**Compact pneumatic slide for handling stations**

**Who needs it and why**
- Builders of small assembly and test machines need a short, air-driven linear slide that carries a gripper or press tool.
- Their stations run three shifts, and the end positions change with every product changeover.

**What it must do**
- Stroke: 20 mm.
- Both end positions can be set inward by at least 10 mm, from the end away from the tool, with the unit still mounted.
- Useful force: at least 440 N in each direction at 6 bar, after friction.
- Speed: up to 0.8 m/s. Payload: 4 kg.
- Load on the top tool face, standing or moving: 1,110 N, sideways or upright.
- No metal-to-metal knock at the ends.

**Limits**
- Retracted: at most 130 mm long, 115 mm wide and 70 mm high.
- Mass: at most 2.1 kg.
- Filtered air, 1 to 10 bar; -20 to 60 °C; no oiling in service.

**What it must fit**
- Air: two G1/8 ports on one long side.
- Machine: two fixings on the centre line, 40 mm apart, M6 from above or M8 from below, with 12 H7 centring seats.
- Top tool face: four M6 on 40 x 40 mm, two 12 mm centring sleeves 40 mm apart.
- Front tool face, moving with the top one: four M6 on 40 x 20 mm, two 12 mm sleeves 20 mm apart.
- The customer's 4 mm round magnetic proximity switches, slid in along one side.

**Volume and maker**
- 1,500 a year.
- Made by a precision machining shop. It grinds flats, rounds and straight-sided grooves, but no grooves with a curved profile.

# The design

**What the forces ask for**

The return stroke decides the piston size, because the rod takes area away. To leave 440 N after friction I want nearly 500 N in theory at 6 bar. The pressure parts must also stand 10 bar.

The ends are harder on the structure than the travel. The air keeps pushing while the table is being stopped, so a stop must absorb the motion and the thrust together. The guide takes whatever moment lies between the pistons and the stop, plus the 1,110 N on the tool face.

**Two small bores instead of one large one**

One 32 mm piston with a 10 mm rod returns (804 - 79) mm² x 0.6 MPa = 435 N, short before friction. The next standard bore, 40 mm, would make the body 15 mm taller and the slide 75 mm high, over the limit. It would also fill the centre line, where the mounting screws must pass.

Two 25 mm bores with 10 mm rods give 589 N out and 495 N back. They lie 44 mm apart, which leaves a 19 mm web for the mounting screws and the rail's threads. The body is 34.5 mm high at its sides, and the guide and table bring the total to 60 mm.

**A guide this shop can grind**

Plain ways would be simplest. At a friction coefficient of 0.1, though, the 1,110 N load costs 111 N, and only 55 N is to spare on the return. Caged balls need curved raceways to carry much, and the shop can't grind those; on flat flanks a ball touches at a point.

I use crossed rollers, 6 x 5.8 mm, in 90° vees. They touch along a line and need only straight grinding. A centre rail on the body has a vee on each side, and two outer rails hang under the table. Each row has eight rollers in an acetal cage. All rails are 100Cr6, milled soft, induction hardened on the raceways and ground.

The near outer rail lies against a datum wall. Three M5 set screws press the far one in with about 400 N each, which takes out the play.

A cage travels half as far as the table: 10 mm, plus 2.4 mm when both buffers are pressed right in. The outer rails are 74 mm long and the cage 61 mm, so it has 13 mm. Small plates on the rail ends push back a cage that has crept.

**Stops that can be set from the rear**

Letting the pistons hit their caps would fix the stroke, so the stops are outside the bores. A stop on the centre line would load the guide least, but the rail and mounting screws are there. A 44 mm screw behind the body would make the slide 93 + 15.5 + 44 = 152.5 mm long.

Two M16x1 screws therefore stand at the sides, 41.5 mm off centre. The near one sits in a lug on the body and ends the return. The far one travels in the table, meets a block on the body and ends the advance. Both are turned from the rear with an 8 mm key, jammed by long nuts, and go 12 mm inward.

The price is moment on the guide. At 10 bar, 982 N x 41.5 mm gives 41 N m in yaw, and 982 N x 29.5 mm gives 29 N m in pitch. I estimate 1.5 kN on the worst roller with the tool load added, and 2.2 kN when a buffer is pressed right in, against a static rating of about 5.1 kN.

Each screw carries a TPU buffer of about 84 mm² and 12 mm length. At a modulus of 150 MPa the rate is 84 x 150 / 12 = 1,050 N/mm. Over 2.4 mm it takes 3.0 J and reaches 2.5 kN. Only then does the screw's shoulder meet the hardened cup. At the root of the stop block, 2.5 kN x 12.5 mm on a 20.5 x 15 mm section is 41 MPa, a quarter of the 160 MPa yield strength of 6063-T6. Fatigue at its 2 mm root radius has yet to be worked out; if it governs, the radius must grow.

**Body, table and yoke**

A steel body would weigh about 1.7 kg alone (some 220 cm³ at 7.85 g), so the three large pieces are aluminium. Body and table are sawn from their own extrusions, about 140 m of each a year, then milled and anodised. The body's section includes the two switch grooves. Its bores are honed.

The yoke is a milled 12 mm plate of 6061-T6 on the table's front, held by four M5 screws and two dowels. It carries the front tool face.

**Pistons that don't fight the guide**

Rods and rollers can't be perfectly parallel. Each rod therefore joins the yoke through a flanged sleeve with 0.25 mm of radial room and 0.15 mm of axial float.

Each piston is two turned aluminium halves clamped on a stainless rod. Between them sit a bonded ring magnet for the switches and an acetal wear band. With a buffer pressed right in, the pistons still stop 0.5 mm short of the front caps, and the rod ends about 0.3 mm short of the rear caps.

**Air ways and leads**

From each side port a 5 mm drilling runs through the near bore into the far one, so both pistons see the same pressure. At 0.8 m/s the air moves at about 40 m/s in it (982 x 0.8 / 19.6). The front cap's seat runs past the front drilling, so no piston lip meets that hole's edge during assembly. Air passes the front cap round a waist and two flats.

Two more G1/8 ports in the rear face are plugged. There is no cable or hose inside. Valve, throttles, tubes and switches belong to the machine.

**Small pieces and bought parts**

Rods, piston halves, couplings, caps, stop screws, lock nuts and cups are turned. Cages, wear bands, buffers and a bumper, which catches the yoke if the near stop is backed out or its buffer gives more than 1.5 mm, come from two-plate moulds. The cage stops are laser cut. Rollers, magnets, seals, O-rings, composite rod bushes, circlips, plugs and screws are bought.

**Assembly and service**

1. Build each piston on its rod and push it in from the front. Fit front caps, rear caps and circlips, then test for leaks.
2. Screw down the centre rail. Fit the outer rails to the table, with their front cage stops on and the far one slack.
3. Lay the table on two 1.5 mm strips and slide the cages in from the rear. Fit the rear cage stops, set the preload, tighten the far rail and draw the strips.
4. Fit the yoke, then the rod screws, then the stops.

A worn buffer comes out to the rear with its screw, with the slide still mounted. Bores and raceways are greased at assembly.

**Check against the brief**

- Stroke 20 mm: met between the points where the buffers touch. Setting range: met, 12 mm at each end against 10 mm.
- 440 N each way: to be tested. Theory gives 589 N and 495 N, so friction may take 55 N on the return.
- 0.8 m/s with 4 kg: missed as a regular duty. About 4.9 kg moving brings 1.6 J, and the thrust at 6 bar adds 1.4 J, which uses the whole buffer; 10 bar overruns it. With full payload the throttles must hold arrival to 0.45 m/s, or 0.5 J. The empty slide may arrive at 0.8 m/s. For the full duty at up to 10 bar, hydraulic shock absorbers with soft caps must replace the buffered screws before release. They cost more, and their length, life and action at -20 °C have to be worked out and tested. The model still has the buffered screws, not the shock absorbers.
- No metallic knock: missed at 0.8 m/s with the full payload above 6 bar, and unproven up to there, as the buffer's modulus is only assumed; the shock absorbers must cure this too. Within 0.5 J it isn't shown at 10 bar, where the buffer gives 2.3 of its 2.4 mm on the same guess. To be tested at -20 and 60 °C, since TPU changes stiffness; if it gives more, it needs a harder grade.
- 1,110 N on the tool face: to be tested; the worst roller's estimated load is under half of its static rating. The rolling life under the moving load has to be worked out.
- Size: met with the buffered screws, 114 x 104 x 60 mm of the 130 x 115 x 70 mm allowed, with the label adding 0.1 mm to the width. The shock absorbers may reach at most 16 mm further back, which their length has yet to show.
- Mass: met by estimate, about 1.8 kg of at most 2.1 kg; to be weighed.
- 1 to 10 bar, -20 to 60 °C and no oiling: to be tested, above all smooth running at 1 bar and wear over three shifts.
- Ports, fixings, tool faces and switch grooves: met, with two G1/8 on the near side, M6/M8 fixings and 12 H7 seats 40 mm apart, M6 on 40 x 40 and 40 x 20 mm, sleeves 40 and 20 mm apart, and 4.3 mm grooves. Clean switching: to be tested.
- No curved grooves to grind: met, as the vees are straight-sided. 1,500 a year: not shown until the shop's machine hours are worked out.

Four weak spots stay open. The table rests on its buffers, so its end position moves about 0.1 mm per bar; the buyer must say whether the stations can take that. The roller preload depends on a light screw torque, 0.4 N m, and at 60 °C the aluminium channel outgrows the steel in it by about 0.02 mm; what preload is left must be calculated. The gaps behind the yoke and at the stops close with full piston force, so the machine must guard them, which the buyer has yet to confirm. The stops are set at every changeover, so the fitting instructions, still to be written, must demand that opening that guard also vents both ports, and that a soft-start valve refills them. The cage stops are weak across their screw holes and need a test with a cage that has crept, and thicker plate if they bend.

design.py (build123d, millimetres) builds the pieces and their assembly, and ends with product, the parts list, where each made piece names the folder of its shop programs. Its other words: bodies: what moves as one, the first standing still; joins: how the copies of a body hold; joints: a tree, each at 0 in the pose drawn; after: joints that move first; holds_by: the pair that keeps a setting, or hand, or load; stops: copies that meet at the end of a range; couples: gears, screws, belts and cables; order: each copy with the way it comes from, and how far; show: about six seconds of the product at work; stands: false if it is held, hung or bolted down; mounted: what a wall, door or bench holds; comes_out: pulls right out; planet: wheels on a carrier; carries: the load of its use; yearly: how many are made in a year; spec: the ratings, loads, sizes and flows of such a product; drives: what moves each axis; tools: tool points with their payload; tolerances: datums, sizes and fits that matter, by piece. Part 1 of 2:

FILE: design.py
"""Pneumatic mini slide: twin 25 mm bores, 20 mm stroke, caged three-rail guide, two buffered screw stops.

x runs from the body's front face to the rear, y across with the ports on -y, z up from the base.
The slide stands retracted and extends toward -x.
"""
import math

from build123d import *


# ---- Ratings
STROKE = 20
BORE = 25
ROD_D = 10
WORKING_BAR, MOST_BAR = 6, 10
PUSH = 2 * math.pi / 4 * BORE**2 * WORKING_BAR / 10  # N
PULL = PUSH * (1 - (ROD_D / BORE) ** 2)  # N
GUIDE_LOAD = 1110
SPEED, PAYLOAD = 800, 4

# ---- Threads and holes
G18 = 9.728  # G1/8 to ISO 228, 28 threads an inch
STOP_THREAD = 16  # M16x1
PITCH = {3: 0.5, 4: 0.7, 5: 0.8, 6: 1, 8: 1.25, G18: 0.907, STOP_THREAD: 1}
TAP_DRILL = {3: 2.5, 4: 3.3, 5: 4.2, 6: 5, 8: 6.8, G18: 8.8, STOP_THREAD: 15}
CLEAR = {3: 3.4, 4: 4.5, 5: 5.5, 6: 6.6}
COUNTERBORE = {3: (6, 3.5), 4: (8, 4.5), 5: (9.5, 5.5)}  # across and deep, for socket cap screws
RUN_OUT = 2  # pitches of drilled hole under a blind thread
POINT = 140  # drill point
LEAD = 0.3  # chamfer at the mouth of a hole
EDGE_BREAK = 0.3
SEAT_D, SEAT_DEEP = 12, 2.6  # H7, for 12 x 5 centring sleeves; the depth counts from the mounting face
ACCESS_D = 11

# ---- Body
LENGTH, WIDTH, HEIGHT = 93, 104, 60
SIDE = WIDTH / 2
BODY_H = 34.5
FOOT_CHAMFER = 0.5
DECK_Y, DECK_Z = 31.5, 34  # the top steps down inside the lugs
TROUGH_Y, TROUGH_Z = 22.5, 33  # and again under the outer rails
LUG_X, LUG_L, LUG_Z, LUG_CHAMFER = 56, 18, 59, 1.5
ROOT_R = 2
EDGE_STOP = 4.5  # the deck's edges are broken up to this far from lug and block
BLOCK_L, BLOCK_Z = 15, 56.5  # front stop block
BORE_Y, BORE_Z = 22, 17.5
CAP_SEAT_D, CAP_SEAT_LEAD = 26, 0.4
REAR_SEAT_DEEP = 7.5
RAMP_SLOPE = math.tan(math.radians(30))
BORE_RAMP = (CAP_SEAT_D - BORE) / 2 / RAMP_SLOPE  # leads the piston seals in
CAP_RAMP = CAP_SEAT_LEAD / RAMP_SLOPE  # leads a cap's O-ring in, at the mouth and again behind the circlip groove
CLIP_EDGE, CLIP_SLOT, CLIP_GROOVE = 1.8, 1.3, 27.2  # groove to DIN 472
MOUNT_X = (27, 67)
MOUNT_HEAD_Z, MOUNT_THREAD = 22, 16  # M6 from above or M8 from below
SENSOR_Z = (BORE_Z - 5, BORE_Z + 5)  # grooves for 4 mm round proximity switches
SENSOR_Y, SENSOR_D, SENSOR_NECK, SENSOR_MOUTH, SENSOR_MOUTH_Y = 42.5, 4.3, 3.1, 5, 45

# ---- Air ways
FRONT_PORT, REAR_PORT = (18, 10.5), (82.5, 21.5)  # x, z
PORT_DEEP = 7.5
CROSS_D, CROSS_END_Y = 5, 14
CROSSINGS = (FRONT_PORT, (REAR_PORT[0] + 1, REAR_PORT[1]))
FRONT_SEAT_DEEP = FRONT_PORT[0] + CROSS_D / 2 + 1  # the seat runs past the cross drilling, so no seal lip meets its edges
SPARE_PORTS = ((-41, FRONT_PORT[1]), (0, BORE_Z))  # y, z in the rear face: retract, extend
SPARE_DEEP, DUCT_D = 9.5, 6
PLUG_L, PLUG_SOCKET, PLUG_SOCKET_DEEP = 8, 5, 4  # DIN 906
LABEL_AT, LABEL_SIZE, LABEL_T = (48.5, 17.5), (20, 15.5), 0.1

# ---- Table
GAP = 3.5  # from yoke to body
TABLE_X0, TABLE_X1, TABLE_Z = -GAP, LENGTH - GAP, 36
TABLE_CHAMFER = 2
BAND_Y, BAND_DEEP, BAND_RAMP = 12, 0.5, 1
TABLE_SEAT_DEEP, SEAT_SLOT_L = SEAT_DEEP - BAND_DEEP, 13  # the rear seat is oblong, so that two sleeves never bind
NEAR_SHOULDER, FAR_SHOULDER = 50, 72
TAIL_Y = 25
TAIL_FOOT_Y, TAIL_KNEE_Z = 28.5, 47  # the tail widens downward
TAIL_LEAN = (TAIL_FOOT_Y - TAIL_Y) / (HEIGHT - TAIL_KNEE_Z)
TOOL_X, TOOL_Y, TOOL_DEEP = (14, 54), 20, 8  # M6 on a 40 x 40 grid
POCKET_X0, POCKET_X1, POCKET_Y, POCKET_Z, POCKET_R = 7.5, 55, 30.5, 57.5, 5.5  # clears the stop block with either buffer pressed right in

# ---- Yoke
YOKE_T, YOKE_Z0, YOKE_Z1, YOKE_CHAMFER = 12, 2, 59.5, 1.5
YOKE_X = TABLE_X0 - YOKE_T
YOKE_SCREWS = ((-41.5, 53), (-28, 42), (28, 42), (41.5, 53))  # y, z
YOKE_THREAD = 11
DOWELS, DOWEL_D, DOWEL_L, DOWEL_DEEP = ((-41.5, 42), (41.5, 42)), 4, 12, 7
DOWEL_SLOT_L, DOWEL_SLOT_W, YOKE_DOWEL_DEEP = 5, DOWEL_D + 0.03, 6  # a blind hole and a blind slot, which shut the dowels in
YOKE_TOOL_Z, YOKE_SEAT_Z = (30, 50), (20, 40)  # M6 on 40 x 20 and two centring seats
YOKE_WEB, YOKE_ROD_HOLE, YOKE_ROD_RECESS = 4, 10.5, 13.5

# ---- Guide
# Crossed rollers on flat vees bear as balls in gothic arches do, and need no form grinding
ROLLER_D, ROLLER_L, ROLLERS, ROLLER_PITCH = 6, 5.8, 8, 7.5
ROW_Y, ROW_Z, RAIL_GAP = 11.25, 40, 1.5
VEE = ROLLER_D / 2 * math.sqrt(2)  # from the row's middle to the apex of a 90 degree vee
RELIEF_W, RELIEF_DEEP = 1.5, 4.4  # round wheel relief in the root, from the row's middle
RAIL_CHAMFER, QUENCH_R = 0.4, 0.5  # edges, and inside corners against quench cracks
CENTRE_L, CENTRE_W, CENTRE_Z0, CENTRE_H = 86, 2 * ROW_Y - RAIL_GAP, 32, 15  # flush with the body's front
CENTRE_PLAY = 0.04  # in its seat
CENTRE_SCREW_X, CENTRE_THREAD, CENTRE_ACCESS_D = (16, 40, 54, 78), 7, 10.5
OUTER_L, OUTER_W, OUTER_H, OUTER_THREAD = 74, 10, 16, 4.5
OUTER_SCREW_X, OUTER_SCREW_Y, OUTER_SCREWS, OUTER_PITCH = 20, 16, 4, 20
OUTER_X = OUTER_SCREW_X + (OUTER_SCREWS - 1) * OUTER_PITCH / 2  # middle of an outer rail, which fits either side
OUTER_Y = ROW_Y + (RAIL_GAP + OUTER_W) / 2
CHANNEL_Y, CHANNEL_Z = OUTER_Y + OUTER_W / 2, 50  # the near wall is the guide's datum
GIB_WALL_Y = CHANNEL_Y + 0.3  # the far wall stands back, and three set screws press its rail in
GIB_X, GIB_Z, GIB_L = (20, 45, 80), 41, 6  # M5, clear of the far stop's holder
CAGE_L, CAGE_H, CAGE_T, CAGE_R = 61, 11, 1.2, 1  # free to run half of the stroke and of both cushions
CAGE_POCKET_W, CAGE_POCKET_H, CAGE_POCKET_R = 6.15, 8.6, 2.5  # takes a roller at either slant
CAGE_RIB_H, CAGE_RIB_T, CAGE_LIP, CAGE_LIP_H = 1.2, 4.8, 0.2, 0.8
CAGE_X = OUTER_X - STROKE / 4  # middle of the cage, which runs between two stops on its outer rail
CAGE_STOP_L, CAGE_STOP_H, CAGE_STOP_T, CAGE_STOP_R = 10.5, 7, 2.5, 1  # pushes a cage that has crept back against the preload
CAGE_STOP_REACH, CAGE_STOP_THREAD = 7.5, 4.5  # from its screw to its tip
CAGE_STOP_Y = ROW_Y + CAGE_STOP_REACH

# ---- End stops
STOP_Y, STOP_Z = 41.5, 47
SETTING = 12  # each end position can be set this far inward
NUT_AF, NUT_L, NUT_FACE_D, NUT_CHAMFER = 19, 24.5, 18.8, math.radians(15)
CUP_FLANGE_D, CUP_FLANGE_T = 18, 2.5
CUP_D, CUP_L, CUP_TIGHT, CUP_HOLE_DEEP = 15.5, 10, 0.04, 11
CUP_RELIEF_D, CUP_RELIEF_W, CUP_POCKET_R, CUP_VENT_D = 15, 1.1, 0.6, 3
CUP_POCKET_D, CUP_POCKET_LEAD = 12.6, 0.1  # takes the stop's nose and the buffer's bulge
NOSE_D, NOSE_L, NOSE_GAP, STOP_CHAMFER = 12, 1.1, 1.3, 0.6
CUSHION = NOSE_GAP + NOSE_L  # the nose enters the cup; only after this does the screw's shoulder meet the flange
BUFFER_D = 11
BUFFER_L, BUFFER_LAND, BUFFER_HOLE = 12, 2.5, 3
CUP_POCKET_DEEP = BUFFER_L - NOSE_GAP
STEM_D, STEM_L, BARB_D, BARB_Z = 7, 4.5, 7.6, 2  # barbed stem of buffers and bumper, which bears on its hole's floor
BARB_GROOVE_D = 8.2
STOP_L = 44  # still fills about half of its nut when set fully inward
SOCKET_AF, SOCKET_DEEP, SOCKET_PILOT_D, SOCKET_PILOT_DEEP = 8.1, 8, 8.3, 10  # for an 8 mm key
NEAR_NOSE_X = NEAR_SHOULDER + CUP_FLANGE_T + NOSE_GAP
FAR_NOSE_X = NEAR_NOSE_X + FAR_SHOULDER - (LUG_X + LUG_L)
BLOCK_X1 = FAR_NOSE_X - STROKE - NOSE_GAP - CUP_FLANGE_T
BUMPER_AT, BUMPER_D, BUMPER_RIM, BUMPER_H = (-STOP_Y, 18), 11, 1.2, 2

# ---- Pistons and rods
PISTON_X = 58  # middle of the piston
HALF_L, PISTON_D, PISTON_BORE = 12, 24.6, 7
HUB_D, HUB_L, LEDGE_D, LEDGE_END = 9.8, 2.6, 21, 4
PISTON_GROOVE_D, PISTON_GROOVE_Z, PISTON_GROOVE_W, PISTON_SEAL_H = 19, 6.5, 3.5, 3.25
BAND_OD, BAND_ID, BAND_W, BAND_FLAT, BAND_SLIT, DRAFT = 24.9, 21.1, 7.8, 0.6, 1.5, 0.5
MAGNET_OD, MAGNET_ID, MAGNET_T = 20, 10, 5
COUPLING_D, COUPLING_T, COUPLING_NECK_D, COUPLING_FLOAT = 16, 2, 10, 0.15  # 0.25 of radial room in the yoke
ROD_X = TABLE_X0 + COUPLING_T
ROD_PLAY, SPIGOT_PLAY = 0.04, 0.03
ROD_SHOULDER = PISTON_X - HALF_L - ROD_X
ROD_NUT_Z = ROD_SHOULDER + 2 * HALF_L
ROD_L = ROD_NUT_Z + 9
ROD_THREAD, ROD_CHAMFER, ROD_RELIEF_D, ROD_RELIEF_W = 10, 0.7, 4.6, 2
ROD_RAMP, ROD_AF, ROD_FLAT_L = 1, 9, 4
SPIGOT_RING, SPIGOT_CORD, SPIGOT_GROOVE_W = 5.5, 1, 1.3
SPIGOT_GROOVE_Z = (ROD_SHOULDER + HALF_L - 5, ROD_SHOULDER + HALF_L + 5)  # one under each half

# ---- End caps
CAP_D, CAP_NOSE_D, CAP_END_PLAY = CAP_SEAT_D - 0.05, 18, 0.2
CAP_X = CLIP_EDGE + CLIP_SLOT  # outer face of a cap, from the body's end
CAP_RING, CAP_CORD, CAP_GROOVE_D, CAP_GROOVE_W = 23.5, 1.5, 23.6, 2
FRONT_CAP_L = 20  # the pistons land here only if the far stop is backed out
WAIST_Z, WAIST_W, COLLAR_AF = 11.5, 5, 20  # air goes round the front cap's waist and past two flats on its collar
FRONT_GROOVE_Z, FRONT_FLANGE = 7, FRONT_SEAT_DEEP - CAP_X - CAP_END_PLAY
REAR_CAP_L, REAR_GROOVE_Z, REAR_FLANGE = 8, 1, REAR_SEAT_DEEP - CAP_X - CAP_END_PLAY
PULLER_THREAD = 4  # M5 to draw the rear cap
GLAND_BORE, GLAND_D, GLAND_Z, GLAND_W, ROD_SEAL_H = 10.5, 14, 2, 4.5, 4
BUSH_OD, BUSH_L = 12, 10
LIP = 0.25  # each seal lip stands out this much before fitting
CLIP_T, CLIP_LUG, CLIP_B, CLIP_HOLE, CLIP_GAP = 1.2, 4.7, 2.8, 2, 5.3  # DIN 472, 26 x 1.2

# ---- Socket screws: head across, head high, key
CAP_HEAD = {3: (5.5, 3, 2.5), 4: (7, 4, 3), 5: (8.5, 5, 4), 6: (10, 6, 5)}
WASHER = (6.4, 12, 1.6)  # ISO 7089 M6

BOTH = (-1, 1)
ON_FLOOR = (Align.CENTER, Align.CENTER, Align.MIN)


# ---- Sketches and hole forms
def mirrored(half):
    """A closed outline from its +y half."""
    return [*half, *[(-y, z) for y, z in reversed(half) if y]]


def outline(points, plane):
    with BuildSketch(plane) as sketch:
        with BuildLine():
            Polyline(*points, close=True)
        make_face()
    return sketch.sketch


def half_section(points):
    """The (radius, z) outline of a round piece, to be revolved about z."""
    return outline(points, Plane.XZ)


def point_length(d):
    return d / 2 / math.tan(math.radians(POINT / 2))


def drilled_depth(thread, deep):
    return deep + RUN_OUT * PITCH[thread]


def hole_form(*steps, lead=LEAD, point=True):
    """A hole down from z = 0 through steps of (diameter, depth), with a chamfered mouth and the drill's point."""
    mouth, (last_d, last_deep) = steps[0][0] / 2, steps[-1]
    points, top = [(0, 0), *([(mouth + lead, 0)] if lead else [])], lead
    for d, deep in steps:
        points += [(d / 2, -top), *([(d / 2, -deep)] if deep > top else [])]
        top = deep
    with BuildPart() as form:
        revolve(half_section([*points, (0, -last_deep - point * point_length(last_d))]), Axis.Z)
    return form.part


def tapped(thread, deep):
    return hole_form((thread, deep), (TAP_DRILL[thread], drilled_depth(thread, deep)))


def through(d, deep):
    return hole_form((d, deep), point=False)


def counterbored(screw, deep, lead=0):
    return hole_form(COUNTERBORE[screw], (CLEAR[screw], deep), lead=lead, point=False)


def centring_seat(deep=SEAT_DEEP):
    return hole_form((SEAT_D, deep), (ACCESS_D, deep))


def barb_seat(point):
    return hole_form((STEM_D, BARB_Z), (BARB_GROOVE_D, STEM_L), *[(STEM_D, STEM_L)] * point, point=point)


def barbed_stem(way):
    """The (radius, z) side of a stem from its root to its tip, along way (+1 or -1 in z)."""
    return [(d / 2, way * z) for d, z in ((STEM_D, 0), (STEM_D, BARB_Z), (BARB_D, BARB_Z + LEAD), (BARB_D, BARB_Z + 2 * LEAD), (STEM_D - 2 * LEAD, STEM_L))]


def circles_of(builder, d):
    return builder.edges().filter_by(GeomType.CIRCLE).filter_by(lambda edge: abs(edge.radius - d / 2) < 0.01)


def facing(way, *points):
    """Places on a face that looks along way."""
    return [Plane(p, z_dir=way).location for p in points]


UP, DOWN, FRONT, REAR, NEAR, FAR = (0, 0, 1), (0, 0, -1), (-1, 0, 0), (1, 0, 0), (0, -1, 0), (0, 1, 0)


# ---- Body
def deck_edges():
    """The stretches (side, from x, to x) of the deck's long edges, before and behind the lug and the stop block."""
    return [(side, *span) for side, x0, x1 in ((-1, LUG_X, LUG_X + LUG_L), (1, BLOCK_X1 - BLOCK_L, BLOCK_X1)) for span in ((0, x0 - EDGE_STOP), (x1 + EDGE_STOP, LENGTH))]


def make_body():
    with BuildPart() as body:
        # extruded section
        with BuildSketch(Plane.YZ):
            Polygon(*mirrored([(SIDE - FOOT_CHAMFER, 0), (SIDE, FOOT_CHAMFER), (SIDE, BODY_H), (DECK_Y, BODY_H), (DECK_Y, DECK_Z), (TROUGH_Y, DECK_Z),
                               (TROUGH_Y, TROUGH_Z)]), align=None)
            with Locations((0, CENTRE_Z0)):
                Rectangle(CENTRE_W, CENTRE_H, align=(Align.CENTER, Align.MIN), mode=Mode.SUBTRACT)  # rail seat
            with Locations(*[(side * BORE_Y, BORE_Z) for side in BOTH]):
                Circle(BORE / 2, mode=Mode.SUBTRACT)
            with Locations(*[(SENSOR_Y, z) for z in SENSOR_Z]):
                Circle(SENSOR_D / 2, mode=Mode.SUBTRACT)
                Rectangle(SIDE, SENSOR_NECK, align=(Align.MIN, Align.CENTER), mode=Mode.SUBTRACT)
            with Locations(*[(SENSOR_MOUTH_Y, z) for z in SENSOR_Z]):
                Rectangle(SIDE, SENSOR_MOUTH, align=(Align.MIN, Align.CENTER), mode=Mode.SUBTRACT)
        extrude(amount=LENGTH)

        # stop lug on the near side, stop block on the far side
        extrude(outline([(-SIDE, BODY_H), (-DECK_Y, BODY_H), (-DECK_Y, LUG_Z), (LUG_CHAMFER - SIDE, LUG_Z), (-SIDE, LUG_Z - LUG_CHAMFER)], Plane.YZ.offset(LUG_X)), LUG_L, dir=REAR)
        extrude(outline([(DECK_Y, BODY_H), (SIDE, BODY_H), (SIDE, BLOCK_Z), (DECK_Y, BLOCK_Z)], Plane.YZ.offset(BLOCK_X1)), BLOCK_L, dir=FRONT)
        roots = body.edges().filter_by(Axis.Y).filter_by_position(Axis.Z, BODY_H, BODY_H).filter_by_position(Axis.X, 0, LENGTH, inclusive=(False, False))
        fillet(roots, ROOT_R)
        for side, x0, x1 in deck_edges():
            bevel = [(side * (SIDE - EDGE_BREAK), BODY_H), (side * SIDE, BODY_H), (side * SIDE, BODY_H - EDGE_BREAK)]
            extrude(outline(bevel, Plane.YZ.offset(x0)), x1 - x0, dir=REAR, mode=Mode.SUBTRACT)
        with Locations(*facing(REAR, (LUG_X + LUG_L, -STOP_Y, STOP_Z))):
            add(through(STOP_THREAD, LUG_L), mode=Mode.SUBTRACT)
        with Locations(*facing(REAR, (BLOCK_X1, STOP_Y, STOP_Z))):
            add(through(CUP_D, BLOCK_L), mode=Mode.SUBTRACT)
        with Locations(*facing(FRONT, (0, *BUMPER_AT))):
            add(barb_seat(point=True), mode=Mode.SUBTRACT)

        # cap seats, their ramps and circlip grooves at both ends of the bores
        for way, x, deep in ((FRONT, 0, FRONT_SEAT_DEEP), (REAR, LENGTH, REAR_SEAT_DEEP)):
            with Locations(*facing(way, *[(x, side * BORE_Y, BORE_Z) for side in BOTH])):
                add(hole_form((CAP_SEAT_D, deep), lead=0, point=False), mode=Mode.SUBTRACT)
                with Locations((0, 0, -CAP_RAMP), (0, 0, -CAP_X - CAP_RAMP)):
                    Cone(CAP_SEAT_D / 2, CAP_SEAT_D / 2 + CAP_SEAT_LEAD, CAP_RAMP, align=ON_FLOOR, mode=Mode.SUBTRACT)
                with Locations((0, 0, -CAP_X)):
                    Cylinder(CLIP_GROOVE / 2, CLIP_SLOT, align=ON_FLOOR, mode=Mode.SUBTRACT)
        with Locations(*facing(REAR, *[(FRONT_SEAT_DEEP, side * BORE_Y, BORE_Z) for side in BOTH])):
            Cone(CAP_SEAT_D / 2, BORE / 2, BORE_RAMP, align=ON_FLOOR, mode=Mode.SUBTRACT)

        # G1/8 side ports and their cross drillings
        with Locations(*facing(NEAR, *[(x, -SIDE, z) for x, z in (FRONT_PORT, REAR_PORT)])):
            add(tapped(G18, PORT_DEEP), mode=Mode.SUBTRACT)
        with Locations(*facing(NEAR, *[(x, -SIDE, z) for x, z in CROSSINGS])):
            add(hole_form((CROSS_D, SIDE + CROSS_END_Y), lead=0), mode=Mode.SUBTRACT)

        # spare G1/8 ports in the rear face, and the duct to the front cross drilling
        with Locations(*facing(REAR, *[(LENGTH, y, z) for y, z in SPARE_PORTS])):
            add(tapped(G18, SPARE_DEEP), mode=Mode.SUBTRACT)
        with Locations(*facing(REAR, (LENGTH, *SPARE_PORTS[0]))):
            add(hole_form((DUCT_D, LENGTH - FRONT_PORT[0]), lead=0), mode=Mode.SUBTRACT)

        # mounting holes and the rail's threads
        with Locations(*facing(DOWN, *[(x, 0, 0) for x in MOUNT_X])):
            add(hole_form((SEAT_D, SEAT_DEEP), (8, MOUNT_THREAD), (TAP_DRILL[8], MOUNT_HEAD_Z), point=False), mode=Mode.SUBTRACT)
        with Locations(*[(x, 0, CENTRE_Z0) for x in MOUNT_X]):
            add(through(ACCESS_D, CENTRE_Z0 - MOUNT_HEAD_Z), mode=Mode.SUBTRACT)
        with Locations(*[(x, 0, CENTRE_Z0) for x in CENTRE_SCREW_X]):
            add(tapped(4, CENTRE_THREAD), mode=Mode.SUBTRACT)
    return body.part


# ---- Table and yoke
def rail_screw_places():
    return [(OUTER_SCREW_X + k * OUTER_PITCH, side * OUTER_SCREW_Y) for side in BOTH for k in range(OUTER_SCREWS)]


def gib_places():
    """The mouths of the set screws' holes: in the pocket's wall, and in the tail's flank."""
    return [(x, POCKET_Y if x < POCKET_X1 else TAIL_FOOT_Y, GIB_Z) for x in GIB_X]


def make_table():
    with BuildPart() as table:
        # extruded section: rail channel below, shallow band on top
        with BuildSketch(Plane.YZ.offset(TABLE_X0)):
            Polygon(*mirrored([(CHANNEL_Y, CHANNEL_Z), (CHANNEL_Y, TABLE_Z), (SIDE, TABLE_Z), (SIDE, HEIGHT - TABLE_CHAMFER), (SIDE - TABLE_CHAMFER, HEIGHT),
                               (BAND_Y, HEIGHT), (BAND_Y - BAND_RAMP, HEIGHT - BAND_DEEP)]), align=None)
            with Locations((0, CHANNEL_Z)):
                Rectangle(GIB_WALL_Y, CHANNEL_Z - TABLE_Z, align=(Align.MIN, Align.MAX), mode=Mode.SUBTRACT)
        extrude(amount=LENGTH)

        # both rear corners are cut back for the stops
        for side, shoulder in ((-1, NEAR_SHOULDER), (1, FAR_SHOULDER)):
            drop = EDGE_BREAK / (1 - TAIL_LEAN)
            corner = [(TAIL_Y - EDGE_BREAK, HEIGHT), (TAIL_Y + TAIL_LEAN * drop, HEIGHT - drop), (TAIL_FOOT_Y, TAIL_KNEE_Z), (TAIL_FOOT_Y, TABLE_Z), (SIDE, TABLE_Z), (SIDE, HEIGHT)]
            extrude(outline([(side * y, z) for y, z in corner], Plane.YZ.offset(shoulder)), TABLE_X1 - shoulder, dir=REAR, mode=Mode.SUBTRACT)

        # pocket under the far edge, over the body's stop block
        with BuildSketch(Plane.XY.offset(TABLE_Z)):
            with Locations((POCKET_X0, POCKET_Y)):
                RectangleRounded(POCKET_X1 - POCKET_X0, SIDE, POCKET_R, align=Align.MIN)
        extrude(amount=POCKET_Z - TABLE_Z, mode=Mode.SUBTRACT)
        with Locations(*facing(REAR, (FAR_SHOULDER, STOP_Y, STOP_Z))):
            add(through(STOP_THREAD, LUG_L + POCKET_R), mode=Mode.SUBTRACT)
        with Locations(*facing(REAR, (NEAR_SHOULDER, -STOP_Y, STOP_Z))):
            add(hole_form((CUP_D, CUP_HOLE_DEEP), (CUP_D - 0.5, CUP_HOLE_DEEP + 1)), mode=Mode.SUBTRACT)
        with Locations(*facing(FAR, *gib_places())):
            add(through(5, POCKET_Y - CHANNEL_Y), mode=Mode.SUBTRACT)

        # tool face
        with Locations(*[(x, side * TOOL_Y, HEIGHT) for x in TOOL_X for side in BOTH]):
            add(tapped(6, TOOL_DEEP), mode=Mode.SUBTRACT)
        with Locations((TOOL_X[0], 0, HEIGHT - BAND_DEEP)):
            add(centring_seat(TABLE_SEAT_DEEP), mode=Mode.SUBTRACT)
        with BuildSketch(Plane.XY.offset(HEIGHT - BAND_DEEP)):
            with Locations((TOOL_X[1], 0)):
                SlotOverall(SEAT_SLOT_L, SEAT_D)
        extrude(amount=-TABLE_SEAT_DEEP, mode=Mode.SUBTRACT)
        chamfer(table.edges(Select.LAST).group_by(Axis.Z)[-1], LEAD)
        with Locations((TOOL_X[1], 0, HEIGHT - BAND_DEEP)):
            add(hole_form((ACCESS_D, TABLE_SEAT_DEEP), lead=0), mode=Mode.SUBTRACT)
        with Locations(*[(x, 0, HEIGHT - BAND_DEEP) for x in MOUNT_X]):
            add(through(ACCESS_D, HEIGHT - CHANNEL_Z), mode=Mode.SUBTRACT)
        with Locations(*[(x, y, HEIGHT) for x, y in rail_screw_places()]):
            add(counterbored(3, HEIGHT - CHANNEL_Z), mode=Mode.SUBTRACT)

        # front face: threads and dowel holes for the yoke
        with Locations(*facing(FRONT, *[(TABLE_X0, y, z) for y, z in YOKE_SCREWS])):
            add(tapped(5, YOKE_THREAD), mode=Mode.SUBTRACT)
        with Locations(*facing(FRONT, *[(TABLE_X0, y, z) for y, z in DOWELS])):
            add(hole_form((DOWEL_D, DOWEL_DEEP), (DOWEL_D - 0.2, DOWEL_DEEP + 1)), mode=Mode.SUBTRACT)
    return table.part


def make_yoke():
    with BuildPart() as yoke:
        with BuildSketch(Plane.YZ.offset(YOKE_X)) as plate:
            with Locations((0, YOKE_Z0)):
                Rectangle(WIDTH, YOKE_Z1 - YOKE_Z0, align=(Align.CENTER, Align.MIN))
            chamfer(plate.vertices().group_by(Axis.Y)[-1], YOKE_CHAMFER)
        extrude(amount=YOKE_T)

        # screws, dowels and rod couplings
        with Locations(*facing(FRONT, *[(YOKE_X, y, z) for y, z in YOKE_SCREWS])):
            add(counterbored(5, YOKE_T, LEAD), mode=Mode.SUBTRACT)
        with Locations(*facing(REAR, (TABLE_X0, *DOWELS[0]))):
            add(hole_form((DOWEL_D, YOKE_DOWEL_DEEP), (DOWEL_D - 0.2, YOKE_DOWEL_DEEP + 1)), mode=Mode.SUBTRACT)
        with BuildSketch(Plane.YZ.offset(TABLE_X0)):
            with Locations(DOWELS[1]):
                SlotOverall(DOWEL_SLOT_L, DOWEL_SLOT_W)
        extrude(amount=-YOKE_DOWEL_DEEP, mode=Mode.SUBTRACT)
        with Locations(*facing(FRONT, *[(YOKE_X, side * BORE_Y, BORE_Z) for side in BOTH])):
            add(hole_form((YOKE_ROD_RECESS, YOKE_T - YOKE_WEB), (YOKE_ROD_HOLE, YOKE_T), point=False), mode=Mode.SUBTRACT)
        with Locations(*facing(REAR, *[(TABLE_X0, side * BORE_Y, BORE_Z) for side in BOTH])):
            add(through(YOKE_ROD_HOLE, YOKE_WEB), mode=Mode.SUBTRACT)

        # tool face
        with Locations(*facing(FRONT, *[(YOKE_X, side * TOOL_Y, z) for side in BOTH for z in YOKE_TOOL_Z])):
            add(through(6, YOKE_T), mode=Mode.SUBTRACT)
        with Locations(*facing(FRONT, *[(YOKE_X, 0, z) for z in YOKE_SEAT_Z])):
            add(centring_seat(), mode=Mode.SUBTRACT)
    return yoke.part


# ---- Guide
def raceway(row_y, inward):
    """Section of the vee and its relief round a roller row at row_y, cut toward inward (+1 or -1 in y); z = 0 is the row's height."""
    with BuildSketch(Plane.YZ) as vee:
        with Locations((row_y, 0)):
            RegularPolygon(VEE, 4)
        with Locations((row_y + inward * RELIEF_DEEP / 2, 0)):
            SlotOverall(RELIEF_DEEP, RELIEF_W)
    return vee.sketch


def make_centre_rail():
    """Origin: the front end, at the height of the roller rows."""
    top = CENTRE_Z0 + CENTRE_H - ROW_Z
    with BuildPart() as rail:
        with BuildSketch(Plane.YZ) as bar:
            with Locations((0, top)):
                Rectangle(CENTRE_W - CENTRE_PLAY, CENTRE_H, align=(Align.CENTER, Align.MAX))
            chamfer(bar.vertices(), RAIL_CHAMFER)
        extrude(amount=CENTRE_L)
        for side in BOTH:
            extrude(raceway(side * ROW_Y, -side), CENTRE_L, dir=REAR, mode=Mode.SUBTRACT)
        with Locations(*[(x, 0, top) for x in CENTRE_SCREW_X]):
            add(counterbored(4, CENTRE_H, LEAD), mode=Mode.SUBTRACT)
        fillet(circles_of(rail, COUNTERBORE[4][0]).group_by(Axis.Z)[0], QUENCH_R)
        with Locations(*[(x, 0, top) for x in MOUNT_X]):
            add(through(CENTRE_ACCESS_D, CENTRE_H), mode=Mode.SUBTRACT)
    return rail.part


def make_outer_rail():
    """Origin: the middle of the rail, at the height of the roller row; the raceway faces -y."""
    top = CHANNEL_Z - ROW_Z
    with BuildPart() as rail:
        with BuildSketch(Plane.YZ) as bar:
            with Locations((0, top)):
                Rectangle(OUTER_W, OUTER_H, align=(Align.CENTER, Align.MAX))
            chamfer(bar.vertices(), RAIL_CHAMFER)
        extrude(amount=OUTER_L / 2, both=True)
        extrude(raceway(ROW_Y - OUTER_Y, 1), OUTER_L / 2, both=True, mode=Mode.SUBTRACT)
        with Locations((0, OUTER_SCREW_Y - OUTER_Y, top)):
            with GridLocations(OUTER_PITCH, 0, OUTER_SCREWS, 1):
                add(tapped(3, OUTER_THREAD), mode=Mode.SUBTRACT)
        for way in (FRONT, REAR):
            with Locations(*facing(way, (way[0] * OUTER_L / 2, CAGE_STOP_Y - OUTER_Y, 0))):
                add(tapped(3, CAGE_STOP_THREAD), mode=Mode.SUBTRACT)
    return rail.part


def make_roller_cage():
    with BuildPart() as cage:
        with BuildSketch():
            RectangleRounded(CAGE_L, CAGE_H, CAGE_R)
            with GridLocations(ROLLER_PITCH, 0, ROLLERS, 1):
                RectangleRounded(CAGE_POCKET_W, CAGE_POCKET_H, CAGE_POCKET_R, mode=Mode.SUBTRACT)
        extrude(amount=CAGE_T / 2, both=True)

        # a rib runs in the vees; lips on its posts keep the rollers in
        half, top = CAGE_POCKET_W / 2, CAGE_RIB_T / 2
        with BuildSketch(Plane.XZ):
            Rectangle(CAGE_L, CAGE_RIB_T)
            with GridLocations(ROLLER_PITCH, 0, ROLLERS, 1):
                Polygon(*mirrored([(half - CAGE_LIP, -top), (half, CAGE_LIP_H - top), (half, top - CAGE_LIP_H), (half - CAGE_LIP, top)]), mode=Mode.SUBTRACT)
        extrude(amount=CAGE_RIB_H / 2, both=True)
    return cage.part


def make_cage_stop():
    """Origin: the screw hole; the tip points along +x."""
    with BuildPart() as stop:
        with BuildSketch():
            with Locations((CAGE_STOP_REACH, 0)):
                RectangleRounded(CAGE_STOP_L, CAGE_STOP_H, CAGE_STOP_R, align=(Align.MAX, Align.CENTER))
            Circle(CLEAR[3] / 2, mode=Mode.SUBTRACT)
        extrude(amount=CAGE_STOP_T)
    return stop.part


# ---- Pistons, rods and caps
def groove(d, outside_d, z, wide):
    """The (radius, z) outline of a ring groove."""
    return half_section([(d / 2, z), (outside_d / 2, z), (outside_d / 2, z + wide), (d / 2, z + wide)])


def make_piston_rod():
    """Origin: the end at the yoke."""
    r, spigot, thread, relief_z = (ROD_D - ROD_PLAY) / 2, (PISTON_BORE - SPIGOT_PLAY) / 2, 6 / 2, ROD_NUT_Z - ROD_RELIEF_W
    with BuildPart() as rod:
        revolve(half_section([(0, 0), (r - LEAD, 0), (r, ROD_RAMP), (r, ROD_SHOULDER), (spigot, ROD_SHOULDER), (spigot, relief_z - ROD_RAMP), (thread, relief_z),
                              (thread, ROD_L - ROD_CHAMFER), (thread - ROD_CHAMFER, ROD_L), (0, ROD_L)]), Axis.Z)
        revolve(groove(ROD_RELIEF_D, ROD_D, relief_z, ROD_RELIEF_W), Axis.Z, mode=Mode.SUBTRACT)
        for z in SPIGOT_GROOVE_Z:
            revolve(groove(SPIGOT_RING, ROD_D, z - SPIGOT_GROOVE_W / 2, SPIGOT_GROOVE_W), Axis.Z, mode=Mode.SUBTRACT)
        with Locations(*facing(DOWN, (0, 0, 0))):
            add(tapped(6, ROD_THREAD), mode=Mode.SUBTRACT)
        with GridLocations(ROD_AF + ROD_D, 0, 2, 1):
            Box(ROD_D, ROD_D, ROD_FLAT_L, align=ON_FLOOR, mode=Mode.SUBTRACT)  # spanner flats
    return rod.part


def make_piston_half():
    """Origin: the hub's face, where the two halves meet."""
    r, bore, ledge, hub = PISTON_D / 2, PISTON_BORE / 2, LEDGE_D / 2, HUB_D / 2
    with BuildPart() as half:
        revolve(half_section([(bore + LEAD, 0), (hub - LEAD, 0), (hub, LEAD), (hub, HUB_L), (ledge - LEAD, HUB_L), (ledge, HUB_L + LEAD), (ledge, LEDGE_END), (r, LEDGE_END),
                              (r, HALF_L - LEAD), (r - LEAD, HALF_L), (bore + LEAD, HALF_L), (bore, HALF_L - LEAD), (bore, LEAD)]), Axis.Z)
        revolve(groove(PISTON_GROOVE_D, BORE, PISTON_GROOVE_Z, PISTON_GROOVE_W), Axis.Z, mode=Mode.SUBTRACT)
    return half.part


def make_wear_band():
    lean = BAND_W / 2 * math.tan(math.radians(DRAFT))
    outer, inner, flat = BAND_OD / 2, BAND_ID / 2, BAND_OD / 2 - BAND_FLAT
    with BuildPart() as band:
        revolve(half_section([(outer, 0), (outer - lean, BAND_W / 2), (inner + lean, BAND_W / 2), (inner, 0)]), Axis.Z)
        gate_flat = outline([(flat, 0), (BAND_OD, 0), (BAND_OD, BAND_W / 2), (flat - lean, BAND_W / 2)], Plane.XZ)  # keeps the gate's scar off the bore
        extrude(gate_flat, outer, both=True, mode=Mode.SUBTRACT)
        slit = outline(mirrored([(BAND_SLIT / 2, 0), (BAND_SLIT / 2 + lean, BAND_W / 2)]), Plane.YZ)  # room to grow when warm
        extrude(slit, BAND_OD, dir=FRONT, mode=Mode.SUBTRACT)
        mirror(about=Plane.XY)
    return band.part


def make_rod_coupling():
    """Origin: the flange's face on the yoke; the neck points to -z."""
    r, neck, bore, end = COUPLING_D / 2, COUPLING_NECK_D / 2, CLEAR[6] / 2, -YOKE_WEB - COUPLING_FLOAT
    with BuildPart() as coupling:
        revolve(half_section([(bore, end), (neck - LEAD, end), (neck, end + LEAD), (neck, 0), (r, 0), (r, COUPLING_T - LEAD), (r - LEAD, COUPLING_T), (bore, COUPLING_T)]), Axis.Z)
    return coupling.part


def make_front_cap():
    """Origin: the outer face, on the circlip."""
    r, nose, ramp_end = CAP_D / 2, CAP_NOSE_D / 2, FRONT_FLANGE + BORE_RAMP
    with BuildPart() as cap:
        revolve(half_section([(0, 0), (r - LEAD, 0), (r, LEAD), (r, FRONT_FLANGE), (r - (CAP_SEAT_D - BORE) / 2, ramp_end), (nose, ramp_end),
                              (nose, FRONT_CAP_L - LEAD), (nose - LEAD, FRONT_CAP_L), (0, FRONT_CAP_L)]), Axis.Z)
        revolve(groove(CAP_GROOVE_D, CAP_SEAT_D, FRONT_GROOVE_Z, CAP_GROOVE_W), Axis.Z, mode=Mode.SUBTRACT)
        revolve(groove(CAP_NOSE_D, CAP_SEAT_D, WAIST_Z, WAIST_W), Axis.Z, mode=Mode.SUBTRACT)
        with Locations((0, 0, WAIST_Z + WAIST_W)):
            with GridLocations(COLLAR_AF + CAP_SEAT_D, 0, 2, 1):
                Box(CAP_SEAT_D, CAP_SEAT_D, FRONT_CAP_L, align=ON_FLOOR, mode=Mode.SUBTRACT)  # air ways past the collar
        with Locations((0, 0, FRONT_CAP_L)):
            add(hole_form((BUSH_OD, BUSH_L), (GLAND_BORE, FRONT_CAP_L), point=False), mode=Mode.SUBTRACT)
        with Locations(*facing(DOWN, (0, 0, 0))):
            add(through(GLAND_BORE, GLAND_Z), mode=Mode.SUBTRACT)
        with Locations((0, 0, GLAND_Z)):
            Cylinder(GLAND_D / 2, GLAND_W, align=ON_FLOOR, mode=Mode.SUBTRACT)  # rod seal's groove
    return cap.part


def make_rear_cap():
    """Origin: the outer face, on the circlip."""
    r, nose = CAP_D / 2, CAP_NOSE_D / 2
    with BuildPart() as cap:
        revolve(half_section([(0, 0), (r, 0), (r, REAR_FLANGE - LEAD), (r - LEAD, REAR_FLANGE), (nose, REAR_FLANGE), (nose, REAR_CAP_L - LEAD), (nose - LEAD, REAR_CAP_L), (0, REAR_CAP_L)]), Axis.Z)
        revolve(groove(CAP_GROOVE_D, CAP_SEAT_D, REAR_GROOVE_Z, CAP_GROOVE_W), Axis.Z, mode=Mode.SUBTRACT)
        with Locations(*facing(DOWN, (0, 0, 0))):
            add(tapped(5, PULLER_THREAD), mode=Mode.SUBTRACT)
    return cap.part


# ---- End stops
def make_stop_screw():
    """Origin: the nose."""
    r, nose = STOP_THREAD / 2, NOSE_D / 2
    with BuildPart() as screw:
        revolve(half_section([(0, 0), (nose - LEAD, 0), (nose, LEAD), (nose, NOSE_L), (r - STOP_CHAMFER, NOSE_L), (r, NOSE_L + STOP_CHAMFER), (r, STOP_L - STOP_CHAMFER), (r - STOP_CHAMFER, STOP_L), (0, STOP_L)]), Axis.Z)
        with Locations(*facing(DOWN, (0, 0, 0))):
            add(barb_seat(point=False), mode=Mode.SUBTRACT)  # for the buffer
        with Locations((0, 0, STOP_L)):
            add(hole_form((SOCKET_PILOT_D, SOCKET_PILOT_DEEP), lead=STOP_CHAMFER), mode=Mode.SUBTRACT)
        with BuildSketch(Plane.XY.offset(STOP_L)):
            RegularPolygon(SOCKET_AF / 2, 6, major_radius=False)
        extrude(amount=-SOCKET_DEEP, mode=Mode.SUBTRACT)
    return screw.part


def make_lock_nut():
    face, corner = NUT_FACE_D / 2, NUT_AF / math.sqrt(3)
    drop = (corner + 1 - face) * math.tan(NUT_CHAMFER)
    with BuildPart() as nut:
        with BuildSketch():
            RegularPolygon(NUT_AF / 2, 6, major_radius=False)
        extrude(amount=NUT_L)
        revolve(half_section([(0, 0), (face, 0), (corner + 1, drop), (corner + 1, NUT_L - drop), (face, NUT_L), (0, NUT_L)]), Axis.Z, mode=Mode.INTERSECT)
        with Locations((0, 0, NUT_L), *facing(DOWN, (0, 0, 0))):
            add(through(STOP_THREAD, NUT_L / 2), mode=Mode.SUBTRACT)
    return nut.part


def make_stop_cup():
    """Origin: under the flange; the shank points to -z."""
    r, flange = (CUP_D + CUP_TIGHT) / 2, CUP_FLANGE_D / 2
    with BuildPart() as cup:
        revolve(half_section([(0, -CUP_L), (r - LEAD, -CUP_L), (r, ROD_RAMP - CUP_L), (r, 0), (flange, 0), (flange, CUP_FLANGE_T - LEAD), (flange - LEAD, CUP_FLANGE_T), (0, CUP_FLANGE_T)]), Axis.Z)
        revolve(groove(CUP_RELIEF_D, CUP_FLANGE_D, -CUP_RELIEF_W, CUP_RELIEF_W), Axis.Z, mode=Mode.SUBTRACT)  # wheel relief
        with Locations((0, 0, CUP_FLANGE_T)):
            add(hole_form((CUP_POCKET_D, CUP_POCKET_DEEP), (CUP_VENT_D, CUP_FLANGE_T + CUP_L), lead=CUP_POCKET_LEAD, point=False), mode=Mode.SUBTRACT)
        fillet(circles_of(cup, CUP_POCKET_D).sort_by(Axis.Z)[0], CUP_POCKET_R)
    return cup.part


def make_buffer():
    """Origin: the shoulder on the stop's nose; the stem points to +z."""
    r, hole, lean = BUFFER_D / 2, BUFFER_HOLE / 2, BUFFER_L * math.tan(math.radians(2 * DRAFT))
    with BuildPart() as buffer:
        revolve(half_section([(hole + lean, -BUFFER_L), (r - lean - LEAD, -BUFFER_L), (r - lean, LEAD - BUFFER_L), (r, -BUFFER_LAND), (r, 0), *barbed_stem(1), (hole + lean, STEM_L), (hole, 0)]), Axis.Z)
    return buffer.part


def make_bumper():
    """Catches the yoke when the near stop is backed out. Origin: under the head; the stem points to -z."""
    r, crown, hole, lean = BUMPER_D / 2, BUMPER_H - BUMPER_RIM, BUFFER_HOLE / 2, STEM_L * math.tan(math.radians(2 * DRAFT))
    with BuildPart() as bumper:
        with BuildSketch(Plane.XZ):
            with BuildLine():
                Polyline((0, BUMPER_H), (0, 0), (hole, 0), (hole + lean, -STEM_L), *reversed(barbed_stem(-1)), (r, 0), (r, BUMPER_RIM))
                RadiusArc((r, BUMPER_RIM), (0, BUMPER_H), -(r**2 + crown**2) / (2 * crown))
            make_face()
        revolve(axis=Axis.Z)
    return bumper.part


# ---- Bought parts
def make_socket_screw(d, length, head_d, head_h, key, button=False):
    tip = 0.12 * d
    with BuildPart() as screw:
        with BuildSketch(Plane.XZ):
            with BuildLine():
                Polyline((0, head_h), (0, -length), (d / 2 - tip, -length), (d / 2, tip - length), (d / 2, 0), (head_d / 2, 0))
                if button:
                    Line((head_d / 2, 0), (head_d / 2, 0.15 * head_h))
                    RadiusArc((head_d / 2, 0.15 * head_h), (0.6 * key, head_h), -head_d / 2)
                    Line((0.6 * key, head_h), (0, head_h))
                else:
                    Polyline((head_d / 2, 0), (head_d / 2, 0.9 * head_h), (0.45 * head_d, head_h), (0, head_h))
            make_face()
        revolve(axis=Axis.Z)
        with BuildSketch(Plane.XY.offset(head_h)):
            RegularPolygon(key / 2, 6, major_radius=False)
        extrude(amount=-0.55 * head_h, mode=Mode.SUBTRACT)
    return screw.part


def make_cap_screw(d, length):
    return make_socket_screw(d, length, *CAP_HEAD[d])


def make_button_screw():
    return make_socket_screw(3, 6, 5.7, 1.65, 2, button=True)  # ISO 7380


def make_piston_nut():
    flats, hexagon, high = 10, 5.2, 7  # ISO 7040 M6
    with BuildPart() as nut:
        with BuildSketch():
            RegularPolygon(flats / 2, 6, major_radius=False)
        extrude(amount=hexagon)
        Cylinder(0.47 * flats, high, align=ON_FLOOR)
        chamfer(nut.edges().sort_by(Axis.Z)[-1], 0.07 * flats)
        Hole(6 / 2)
    return nut.part


def make_ring(bore, outside, thick, edge=0):
    with BuildPart() as ring:
        Cylinder(outside / 2, thick, align=ON_FLOOR)
        Hole(bore / 2)
        if edge:
            chamfer(ring.edges().filter_by(GeomType.CIRCLE), edge)
    return ring.part


def make_o_ring(bore, cord):
    with BuildPart() as ring:
        Torus((bore + cord) / 2, cord / 2)
    return ring.part


def make_lip_seal(bore, outside, high, wiper=False):
    """A U-section with its heel on z = 0 and its lips toward +z, drawn as it is before fitting."""
    inner, outer = bore / 2, outside / 2
    middle, wide = (inner + outer) / 2, outer - inner
    heel = [(inner + 0.15 * wide, 0.35 * high), (inner - LIP / 2, 0), (inner + 0.2 * wide, 0)] if wiper else [(inner, 0.35 * high), (inner, 0)]
    with BuildPart() as seal:
        revolve(half_section([*heel, (outer - 0.1 * wide, 0), (outer - 0.1 * wide, 0.4 * high), (outer + LIP, 0.85 * high), (outer - 0.1 * wide, high), (middle + 0.2 * wide, high),
                              (middle, 0.55 * high), (middle - 0.2 * wide, high), (inner + 0.1 * wide, high), (inner - LIP, 0.85 * high)]), Axis.Z)
    return seal.part


def make_circlip():
    outer = CLIP_GROOVE / 2
    reach, across = outer - CLIP_LUG + CLIP_HOLE, CLIP_GAP / 2 + CLIP_HOLE  # a plier hole from the middle of the ring, and of the gap
    turn = math.asin(across / reach)
    with BuildPart() as ring:
        with BuildSketch() as flat:
            Circle(outer + CLIP_B)
            with Locations((0, -0.2 * CLIP_B)):
                Circle(outer - 0.8 * CLIP_B, mode=Mode.SUBTRACT)  # off centre: the ring thins toward its lugs
            with Locations(Location((0, 0, 0), (0, 0, math.degrees(turn)))):
                with Locations((-CLIP_GAP / 4, -outer)):
                    Rectangle(2 * CLIP_HOLE + CLIP_GAP / 2, 2 * CLIP_LUG)
            mirror(about=Plane.YZ)
            Circle(outer, mode=Mode.INTERSECT)
            Rectangle(CLIP_GAP, 2 * outer, align=(Align.CENTER, Align.MAX), mode=Mode.SUBTRACT)
            fillet(flat.vertices(), 0.2 * CLIP_B)
            with Locations(*[(side * across, -reach * math.cos(turn)) for side in BOTH]):
                Circle(CLIP_HOLE / 2, mode=Mode.SUBTRACT)
        extrude(amount=CLIP_T)
    return ring.part


def make_set_screw(d, length, key, socket_deep, edge, chamfered):
    """Origin: the socket's end; chamfered: how many ends, from the tip, have the edge."""
    with BuildPart() as screw:
        with Locations((0, 0, -length)):
            Cylinder(d / 2, length, align=ON_FLOOR)
        chamfer(screw.edges().filter_by(GeomType.CIRCLE).sort_by(Axis.Z)[:chamfered], edge)
        with BuildSketch():
            RegularPolygon(key / 2, 6, major_radius=False)
        extrude(amount=-socket_deep, mode=Mode.SUBTRACT)
    return screw.part


def make_port_plug():
    return make_set_screw(G18, PLUG_L, PLUG_SOCKET, PLUG_SOCKET_DEEP, 0.6 * PITCH[G18], 2)


def make_gib_screw():
    return make_set_screw(5, GIB_L, 2.5, 2.4, 0.6, 1)  # ISO 4026 M5


def make_dowel():
    with BuildPart() as pin:
        Cylinder(DOWEL_D / 2, DOWEL_L, align=ON_FLOOR)
        chamfer(pin.edges().filter_by(GeomType.CIRCLE), DOWEL_D / 10)
    return pin.part


def make_roller():
    with BuildPart() as roller:
        Cylinder(ROLLER_D / 2, ROLLER_L)
        chamfer(roller.edges().filter_by(GeomType.CIRCLE), LEAD)
    return roller.part


def make_type_label():
    with BuildPart() as label:
        with BuildSketch():
            RectangleRounded(*LABEL_SIZE, 0.5)
        extrude(amount=LABEL_T)
    return label.part


# ---- Places
def rearward(x, y, z):
    return Location((x, y, z), (0, 90, 0))


def forward(x, y, z):
    return Location((x, y, z), (0, -90, 0))


def in_bores(way, *stations):
    """A place at each station of the near bore, then of the far one."""
    return [way(x, side * BORE_Y, BORE_Z) for side in BOTH for x in stations]


def roller_places():
    """x, side and slant of each roller; every one lies across its neighbours."""
    return [(CAGE_X + (k - (ROLLERS - 1) / 2) * ROLLER_PITCH, side, 45 * (-1) ** k) for side in BOTH for k in range(ROLLERS)]


def back_to_back(offset):
    return [place for side in BOTH for place in (forward(PISTON_X - offset, side * BORE_Y, BORE_Z), rearward(PISTON_X + offset, side * BORE_Y, BORE_Z))]

if __name__ == "__main__":
    outer_rail, gib_screw, cage, roller, cage_stop = make_outer_rail(), make_gib_screw(), make_roller_cage(), make_roller(), make_cage_stop()
    rod, half, band, coupling = make_piston_rod(), make_piston_half(), make_wear_band(), make_rod_coupling()
    front_cap, rear_cap, circlip, plug = make_front_cap(), make_rear_cap(), make_circlip(), make_port_plug()
    stop_screw, lock_nut, cup, buffer = make_stop_screw(), make_lock_nut(), make_stop_cup(), make_buffer()
    m3, m4, m5, m6, button = make_cap_screw(3, 10), make_cap_screw(4, 16), make_cap_screw(5, 16), make_cap_screw(6, 16), make_button_screw()
    piston_nut, washer, dowel = make_piston_nut(), make_ring(*WASHER), make_dowel()
    magnet, bush = make_ring(MAGNET_ID, MAGNET_OD, MAGNET_T, LEAD), make_ring(ROD_D, BUSH_OD, BUSH_L, 0.2)
    cap_ring, spigot_ring = make_o_ring(CAP_RING, CAP_CORD), make_o_ring(SPIGOT_RING, SPIGOT_CORD)
    piston_seal, rod_seal = make_lip_seal(PISTON_GROOVE_D, BORE, PISTON_SEAL_H), make_lip_seal(ROD_D, GLAND_D, ROD_SEAL_H, wiper=True)

    rail_x0, rail_x1, washer_x = OUTER_X - OUTER_L / 2, OUTER_X + OUTER_L / 2, TABLE_X0 - YOKE_WEB - COUPLING_FLOAT
    noses = ((NEAR_NOSE_X, -STOP_Y, STOP_Z), (FAR_NOSE_X, STOP_Y, STOP_Z))
    assembly = Compound(children=[
        Location() * make_body(),  # Body-1
        Location() * make_table(),  # Table-1
        Location() * make_yoke(),  # Yoke-1
        *[forward(YOKE_X + COUNTERBORE[5][1], y, z) * m5 for y, z in YOKE_SCREWS],  # Yoke screw
        *[forward(TABLE_X0 + DOWEL_DEEP, y, z) * dowel for y, z in DOWELS],  # Dowel
        Location((0, 0, ROW_Z)) * make_centre_rail(),  # Centre rail-1
        *[Location((x, 0, CENTRE_Z0 + CENTRE_H - COUNTERBORE[4][1])) * m4 for x in CENTRE_SCREW_X],  # Centre rail screw
        Location((OUTER_X, -OUTER_Y, ROW_Z), (0, 0, 180)) * outer_rail,  # Outer rail-1
        Location((OUTER_X, OUTER_Y, ROW_Z)) * outer_rail,  # Outer rail-2
        *[Location((x, CHANNEL_Y + GIB_L, GIB_Z), (-90, 0, 0)) * gib_screw for x in GIB_X],  # Gib screw
        *[Location((x, y, HEIGHT - COUNTERBORE[3][1])) * m3 for x, y in rail_screw_places()],  # Outer rail screw
        *[Location((CAGE_X, side * ROW_Y, ROW_Z), (90, 0, 0)) * cage for side in BOTH],  # Roller cage
        *[Location((x, side * ROW_Y, ROW_Z), (slant, 0, 0)) * roller for x, side, slant in roller_places()],  # Roller
        *[forward(rail_x0, side * CAGE_STOP_Y, ROW_Z) * Rot(0, 0, -side * 90) * cage_stop for side in BOTH],  # Cage stop
        *[rearward(rail_x1, side * CAGE_STOP_Y, ROW_Z) * Rot(0, 0, -side * 90) * cage_stop for side in BOTH],  # Cage stop
        *[forward(rail_x0 - CAGE_STOP_T, side * CAGE_STOP_Y, ROW_Z) * button for side in BOTH],  # Cage stop screw
        *[rearward(rail_x1 + CAGE_STOP_T, side * CAGE_STOP_Y, ROW_Z) * button for side in BOTH],  # Cage stop screw
        *[place * rod for place in in_bores(rearward, ROD_X)],  # Piston rod
        *[place * half for place in back_to_back(0)],  # Piston half
        *[place * piston_seal for place in back_to_back(PISTON_GROOVE_Z)],  # Piston seal
        *[place * spigot_ring for place in in_bores(rearward, *[ROD_X + z for z in SPIGOT_GROOVE_Z])],  # Piston O-ring
        *[place * magnet for place in in_bores(rearward, PISTON_X - HUB_L)],  # Ring magnet
        *[place * band for place in in_bores(rearward, PISTON_X)],  # Wear band
        *[place * piston_nut for place in in_bores(rearward, PISTON_X + HALF_L)],  # Piston nut
        *[place * coupling for place in in_bores(rearward, TABLE_X0)],  # Rod coupling
        *[place * washer for place in in_bores(forward, washer_x)],  # Rod washer
        *[place * m6 for place in in_bores(forward, washer_x - WASHER[2])],  # Rod screw
        *[place * front_cap for place in in_bores(rearward, CAP_X)],  # Front cap
        *[place * bush for place in in_bores(forward, CAP_X + FRONT_CAP_L)],  # Rod bush
        *[place * rod_seal for place in in_bores(rearward, CAP_X + GLAND_Z)],  # Rod seal
        *[place * rear_cap for place in in_bores(forward, LENGTH - CAP_X)],  # Rear cap
        *[place * cap_ring for place in in_bores(rearward, CAP_X + FRONT_GROOVE_Z + CAP_GROOVE_W / 2)],  # Cap O-ring
        *[place * cap_ring for place in in_bores(forward, LENGTH - CAP_X - REAR_GROOVE_Z - CAP_GROOVE_W / 2)],  # Cap O-ring
        *[place * circlip for place in in_bores(forward, CAP_X)],  # Circlip
        *[place * circlip for place in in_bores(rearward, LENGTH - CAP_X)],  # Circlip
        *[rearward(LENGTH, y, z) * plug for y, z in SPARE_PORTS],  # Port plug
        *[rearward(*nose) * stop_screw for nose in noses],  # Stop screw
        *[rearward(*nose) * buffer for nose in noses],  # Buffer
        rearward(LUG_X + LUG_L, -STOP_Y, STOP_Z) * lock_nut,  # Lock nut-1
        rearward(FAR_SHOULDER, STOP_Y, STOP_Z) * lock_nut,  # Lock nut-2
        rearward(NEAR_SHOULDER, -STOP_Y, STOP_Z) * cup,  # Stop cup-1
        rearward(BLOCK_X1, STOP_Y, STOP_Z) * cup,  # Stop cup-2
        forward(0, *BUMPER_AT) * make_bumper(),  # Bumper-1
        Location((LABEL_AT[0], -SIDE, LABEL_AT[1]), (90, 0, 0)) * make_type_label(),  # Type label-1
    ])


# ---- Product
def copies(piece, last, first=1):
    return [f"{piece}-{k}" for k in range(first, last + 1)]


def put(names, way, travel):
    return {"put": [names] if isinstance(names, str) else names, "from": list(way), "travel": travel}


def made(folder, material, finish, **more):
    return {"folder": folder, "material": material, "finish": finish, **more}


def along_x(male, start, end, y, z):
    return {"male": male, "d": STOP_THREAD, "pitch": PITCH[STOP_THREAD], "from": [start, y, z], "to": [end, y, z]}


def along_z(male, d, start, end):
    return {"male": male, "d": d, "pitch": PITCH[d], "from": [0, 0, start], "to": [0, 0, end]}


def flanks(x, row_y, inward):
    """Limits on both flanks of a vee, where the rollers touch them."""
    return [{"at": [x, row_y + inward * VEE / 2, way * VEE / 2], "place": 0.005, "ra": 0.2} for way in BOTH]


def groups(k):
    """What is built aside for side k: 1 near, 2 far."""
    front, rear = 2 * k - 1, 2 * k
    return [
        {"group": f"front half {k}", "steps": [{"put": [f"Piston half-{front}"]}, put(f"Piston seal-{front}", FRONT, 10)]},
        {"group": f"rear half {k}", "steps": [{"put": [f"Piston half-{rear}"]}, put(f"Piston seal-{rear}", REAR, 10)]},
        {"group": f"piston {k}", "steps": [
            {"put": [f"Piston rod-{k}"]}, put(f"Piston O-ring-{front}", REAR, 35), put(f"Piston O-ring-{rear}", REAR, 25), put(f"@front half {k}", REAR, 40),
            put(f"Ring magnet-{k}", REAR, 30), put(f"Wear band-{k}", REAR, 30), put(f"@rear half {k}", REAR, 30), put(f"Piston nut-{k}", REAR, 15)]},
        {"group": f"front cap {k}", "steps": [{"put": [f"Front cap-{k}"]}, put(f"Rod seal-{k}", FRONT, 10), put(f"Rod bush-{k}", REAR, 15), put(f"Cap O-ring-{k}", FRONT, 12)]},
        {"group": f"rear cap {k}", "steps": [{"put": [f"Rear cap-{k}"]}, put(f"Cap O-ring-{k + 2}", FRONT, 10)]},
        {"group": f"outer rail {k}", "steps": [{"put": [f"Outer rail-{k}"]}, put(f"Cage stop-{k}", FRONT, 8), put(f"Cage stop screw-{k}", FRONT, 10)]},
        {"group": f"cage {k}", "steps": [{"put": [f"Roller cage-{k}"]}, put(copies("Roller", k * ROLLERS, (k - 1) * ROLLERS + 1), NEAR, 8)]},
        {"group": f"stop {k}", "steps": [{"put": [f"Stop screw-{k}"]}, put(f"Buffer-{k}", FRONT, 8)]},
    ]


ANODISED, ZINC = "anodised aluminium", "zinc steel"
CAGES, OUTER_RAILS = ("near cage", "far cage"), copies("Outer rail", 2)
ENDS = (("near", "body", "Body-1", -STOP_Y, SETTING), ("far", "slide", "Table-1", STOP_Y, 0))  # stop, its link and holder, y, and where the table stands to set it
SETTING_TURN = 360 * SETTING / PITCH[STOP_THREAD]  # the nut is run back as far as the stop is to go in

# No electrics: valve, tubes and proximity switches belong to the machine that takes the slide.
# Air at the rear port reaches both bores behind the pistons and extends it; air at the front port retracts it.
# The gaps behind the yoke and at the stops close with the pistons' full force: that machine guards them.
#
# Buffers: 84 mm2 over 12 mm at 150 MPa give 1,050 N/mm, and so 3 J at 2.5 kN over CUSHION. The table rests on them, and moves 0.1 mm a bar.
# The rated impact is 0.5 J of motion (the empty slide at SPEED, or PAYLOAD at 450 mm/s), set by the machine's exhaust throttles.
# With the pistons' full thrust added it takes 1.5 J and 1.7 mm at 6 bar, and 2.8 J and 2.3 mm at 10 bar; PAYLOAD at SPEED and 6 bar takes the whole 3 J.
# Guide: a roller bears on 3.9 mm of flank, and its static rating to ISO 14728-2 is 5.1 kN. The worst one carries 0.6 kN against a stop at 6 bar,
# 1.0 kN at 10 bar, 1.5 kN with GUIDE_LOAD as well, and 2.2 kN when a buffer is pressed right in.
product = {
    "name": "Pneumatic mini slide, twin 25 mm bores, 20 mm stroke",
    "yearly": 1500,
    "pieces": {
        "Body": made("body", "aluminium 6063-T6", ANODISED, threads=[along_x(False, LUG_X, LUG_X + LUG_L, -STOP_Y, STOP_Z)]),
        "Table": made("table", "aluminium 6063-T6", ANODISED, threads=[along_x(False, POCKET_X1, FAR_SHOULDER, STOP_Y, STOP_Z)]),
        "Yoke": made("yoke", "aluminium 6061-T6", ANODISED),
        "Centre rail": made("centre_rail", "bearing steel 100Cr6", "ground steel"),
        "Outer rail": made("outer_rail", "bearing steel 100Cr6", "ground steel"),
        "Roller cage": made("roller_cage", "acetal (POM)", "white plastic"),
        "Cage stop": made("cage_stop", "stainless steel 304", "stainless steel"),
        "Piston rod": made("piston_rod", "stainless steel 303", "ground steel"),
        "Piston half": made("piston_half", "aluminium 6061-T6", "aluminium"),
        "Wear band": made("wear_band", "acetal (POM)", "white plastic"),
        "Rod coupling": made("rod_coupling", "stainless steel 303", "stainless steel"),
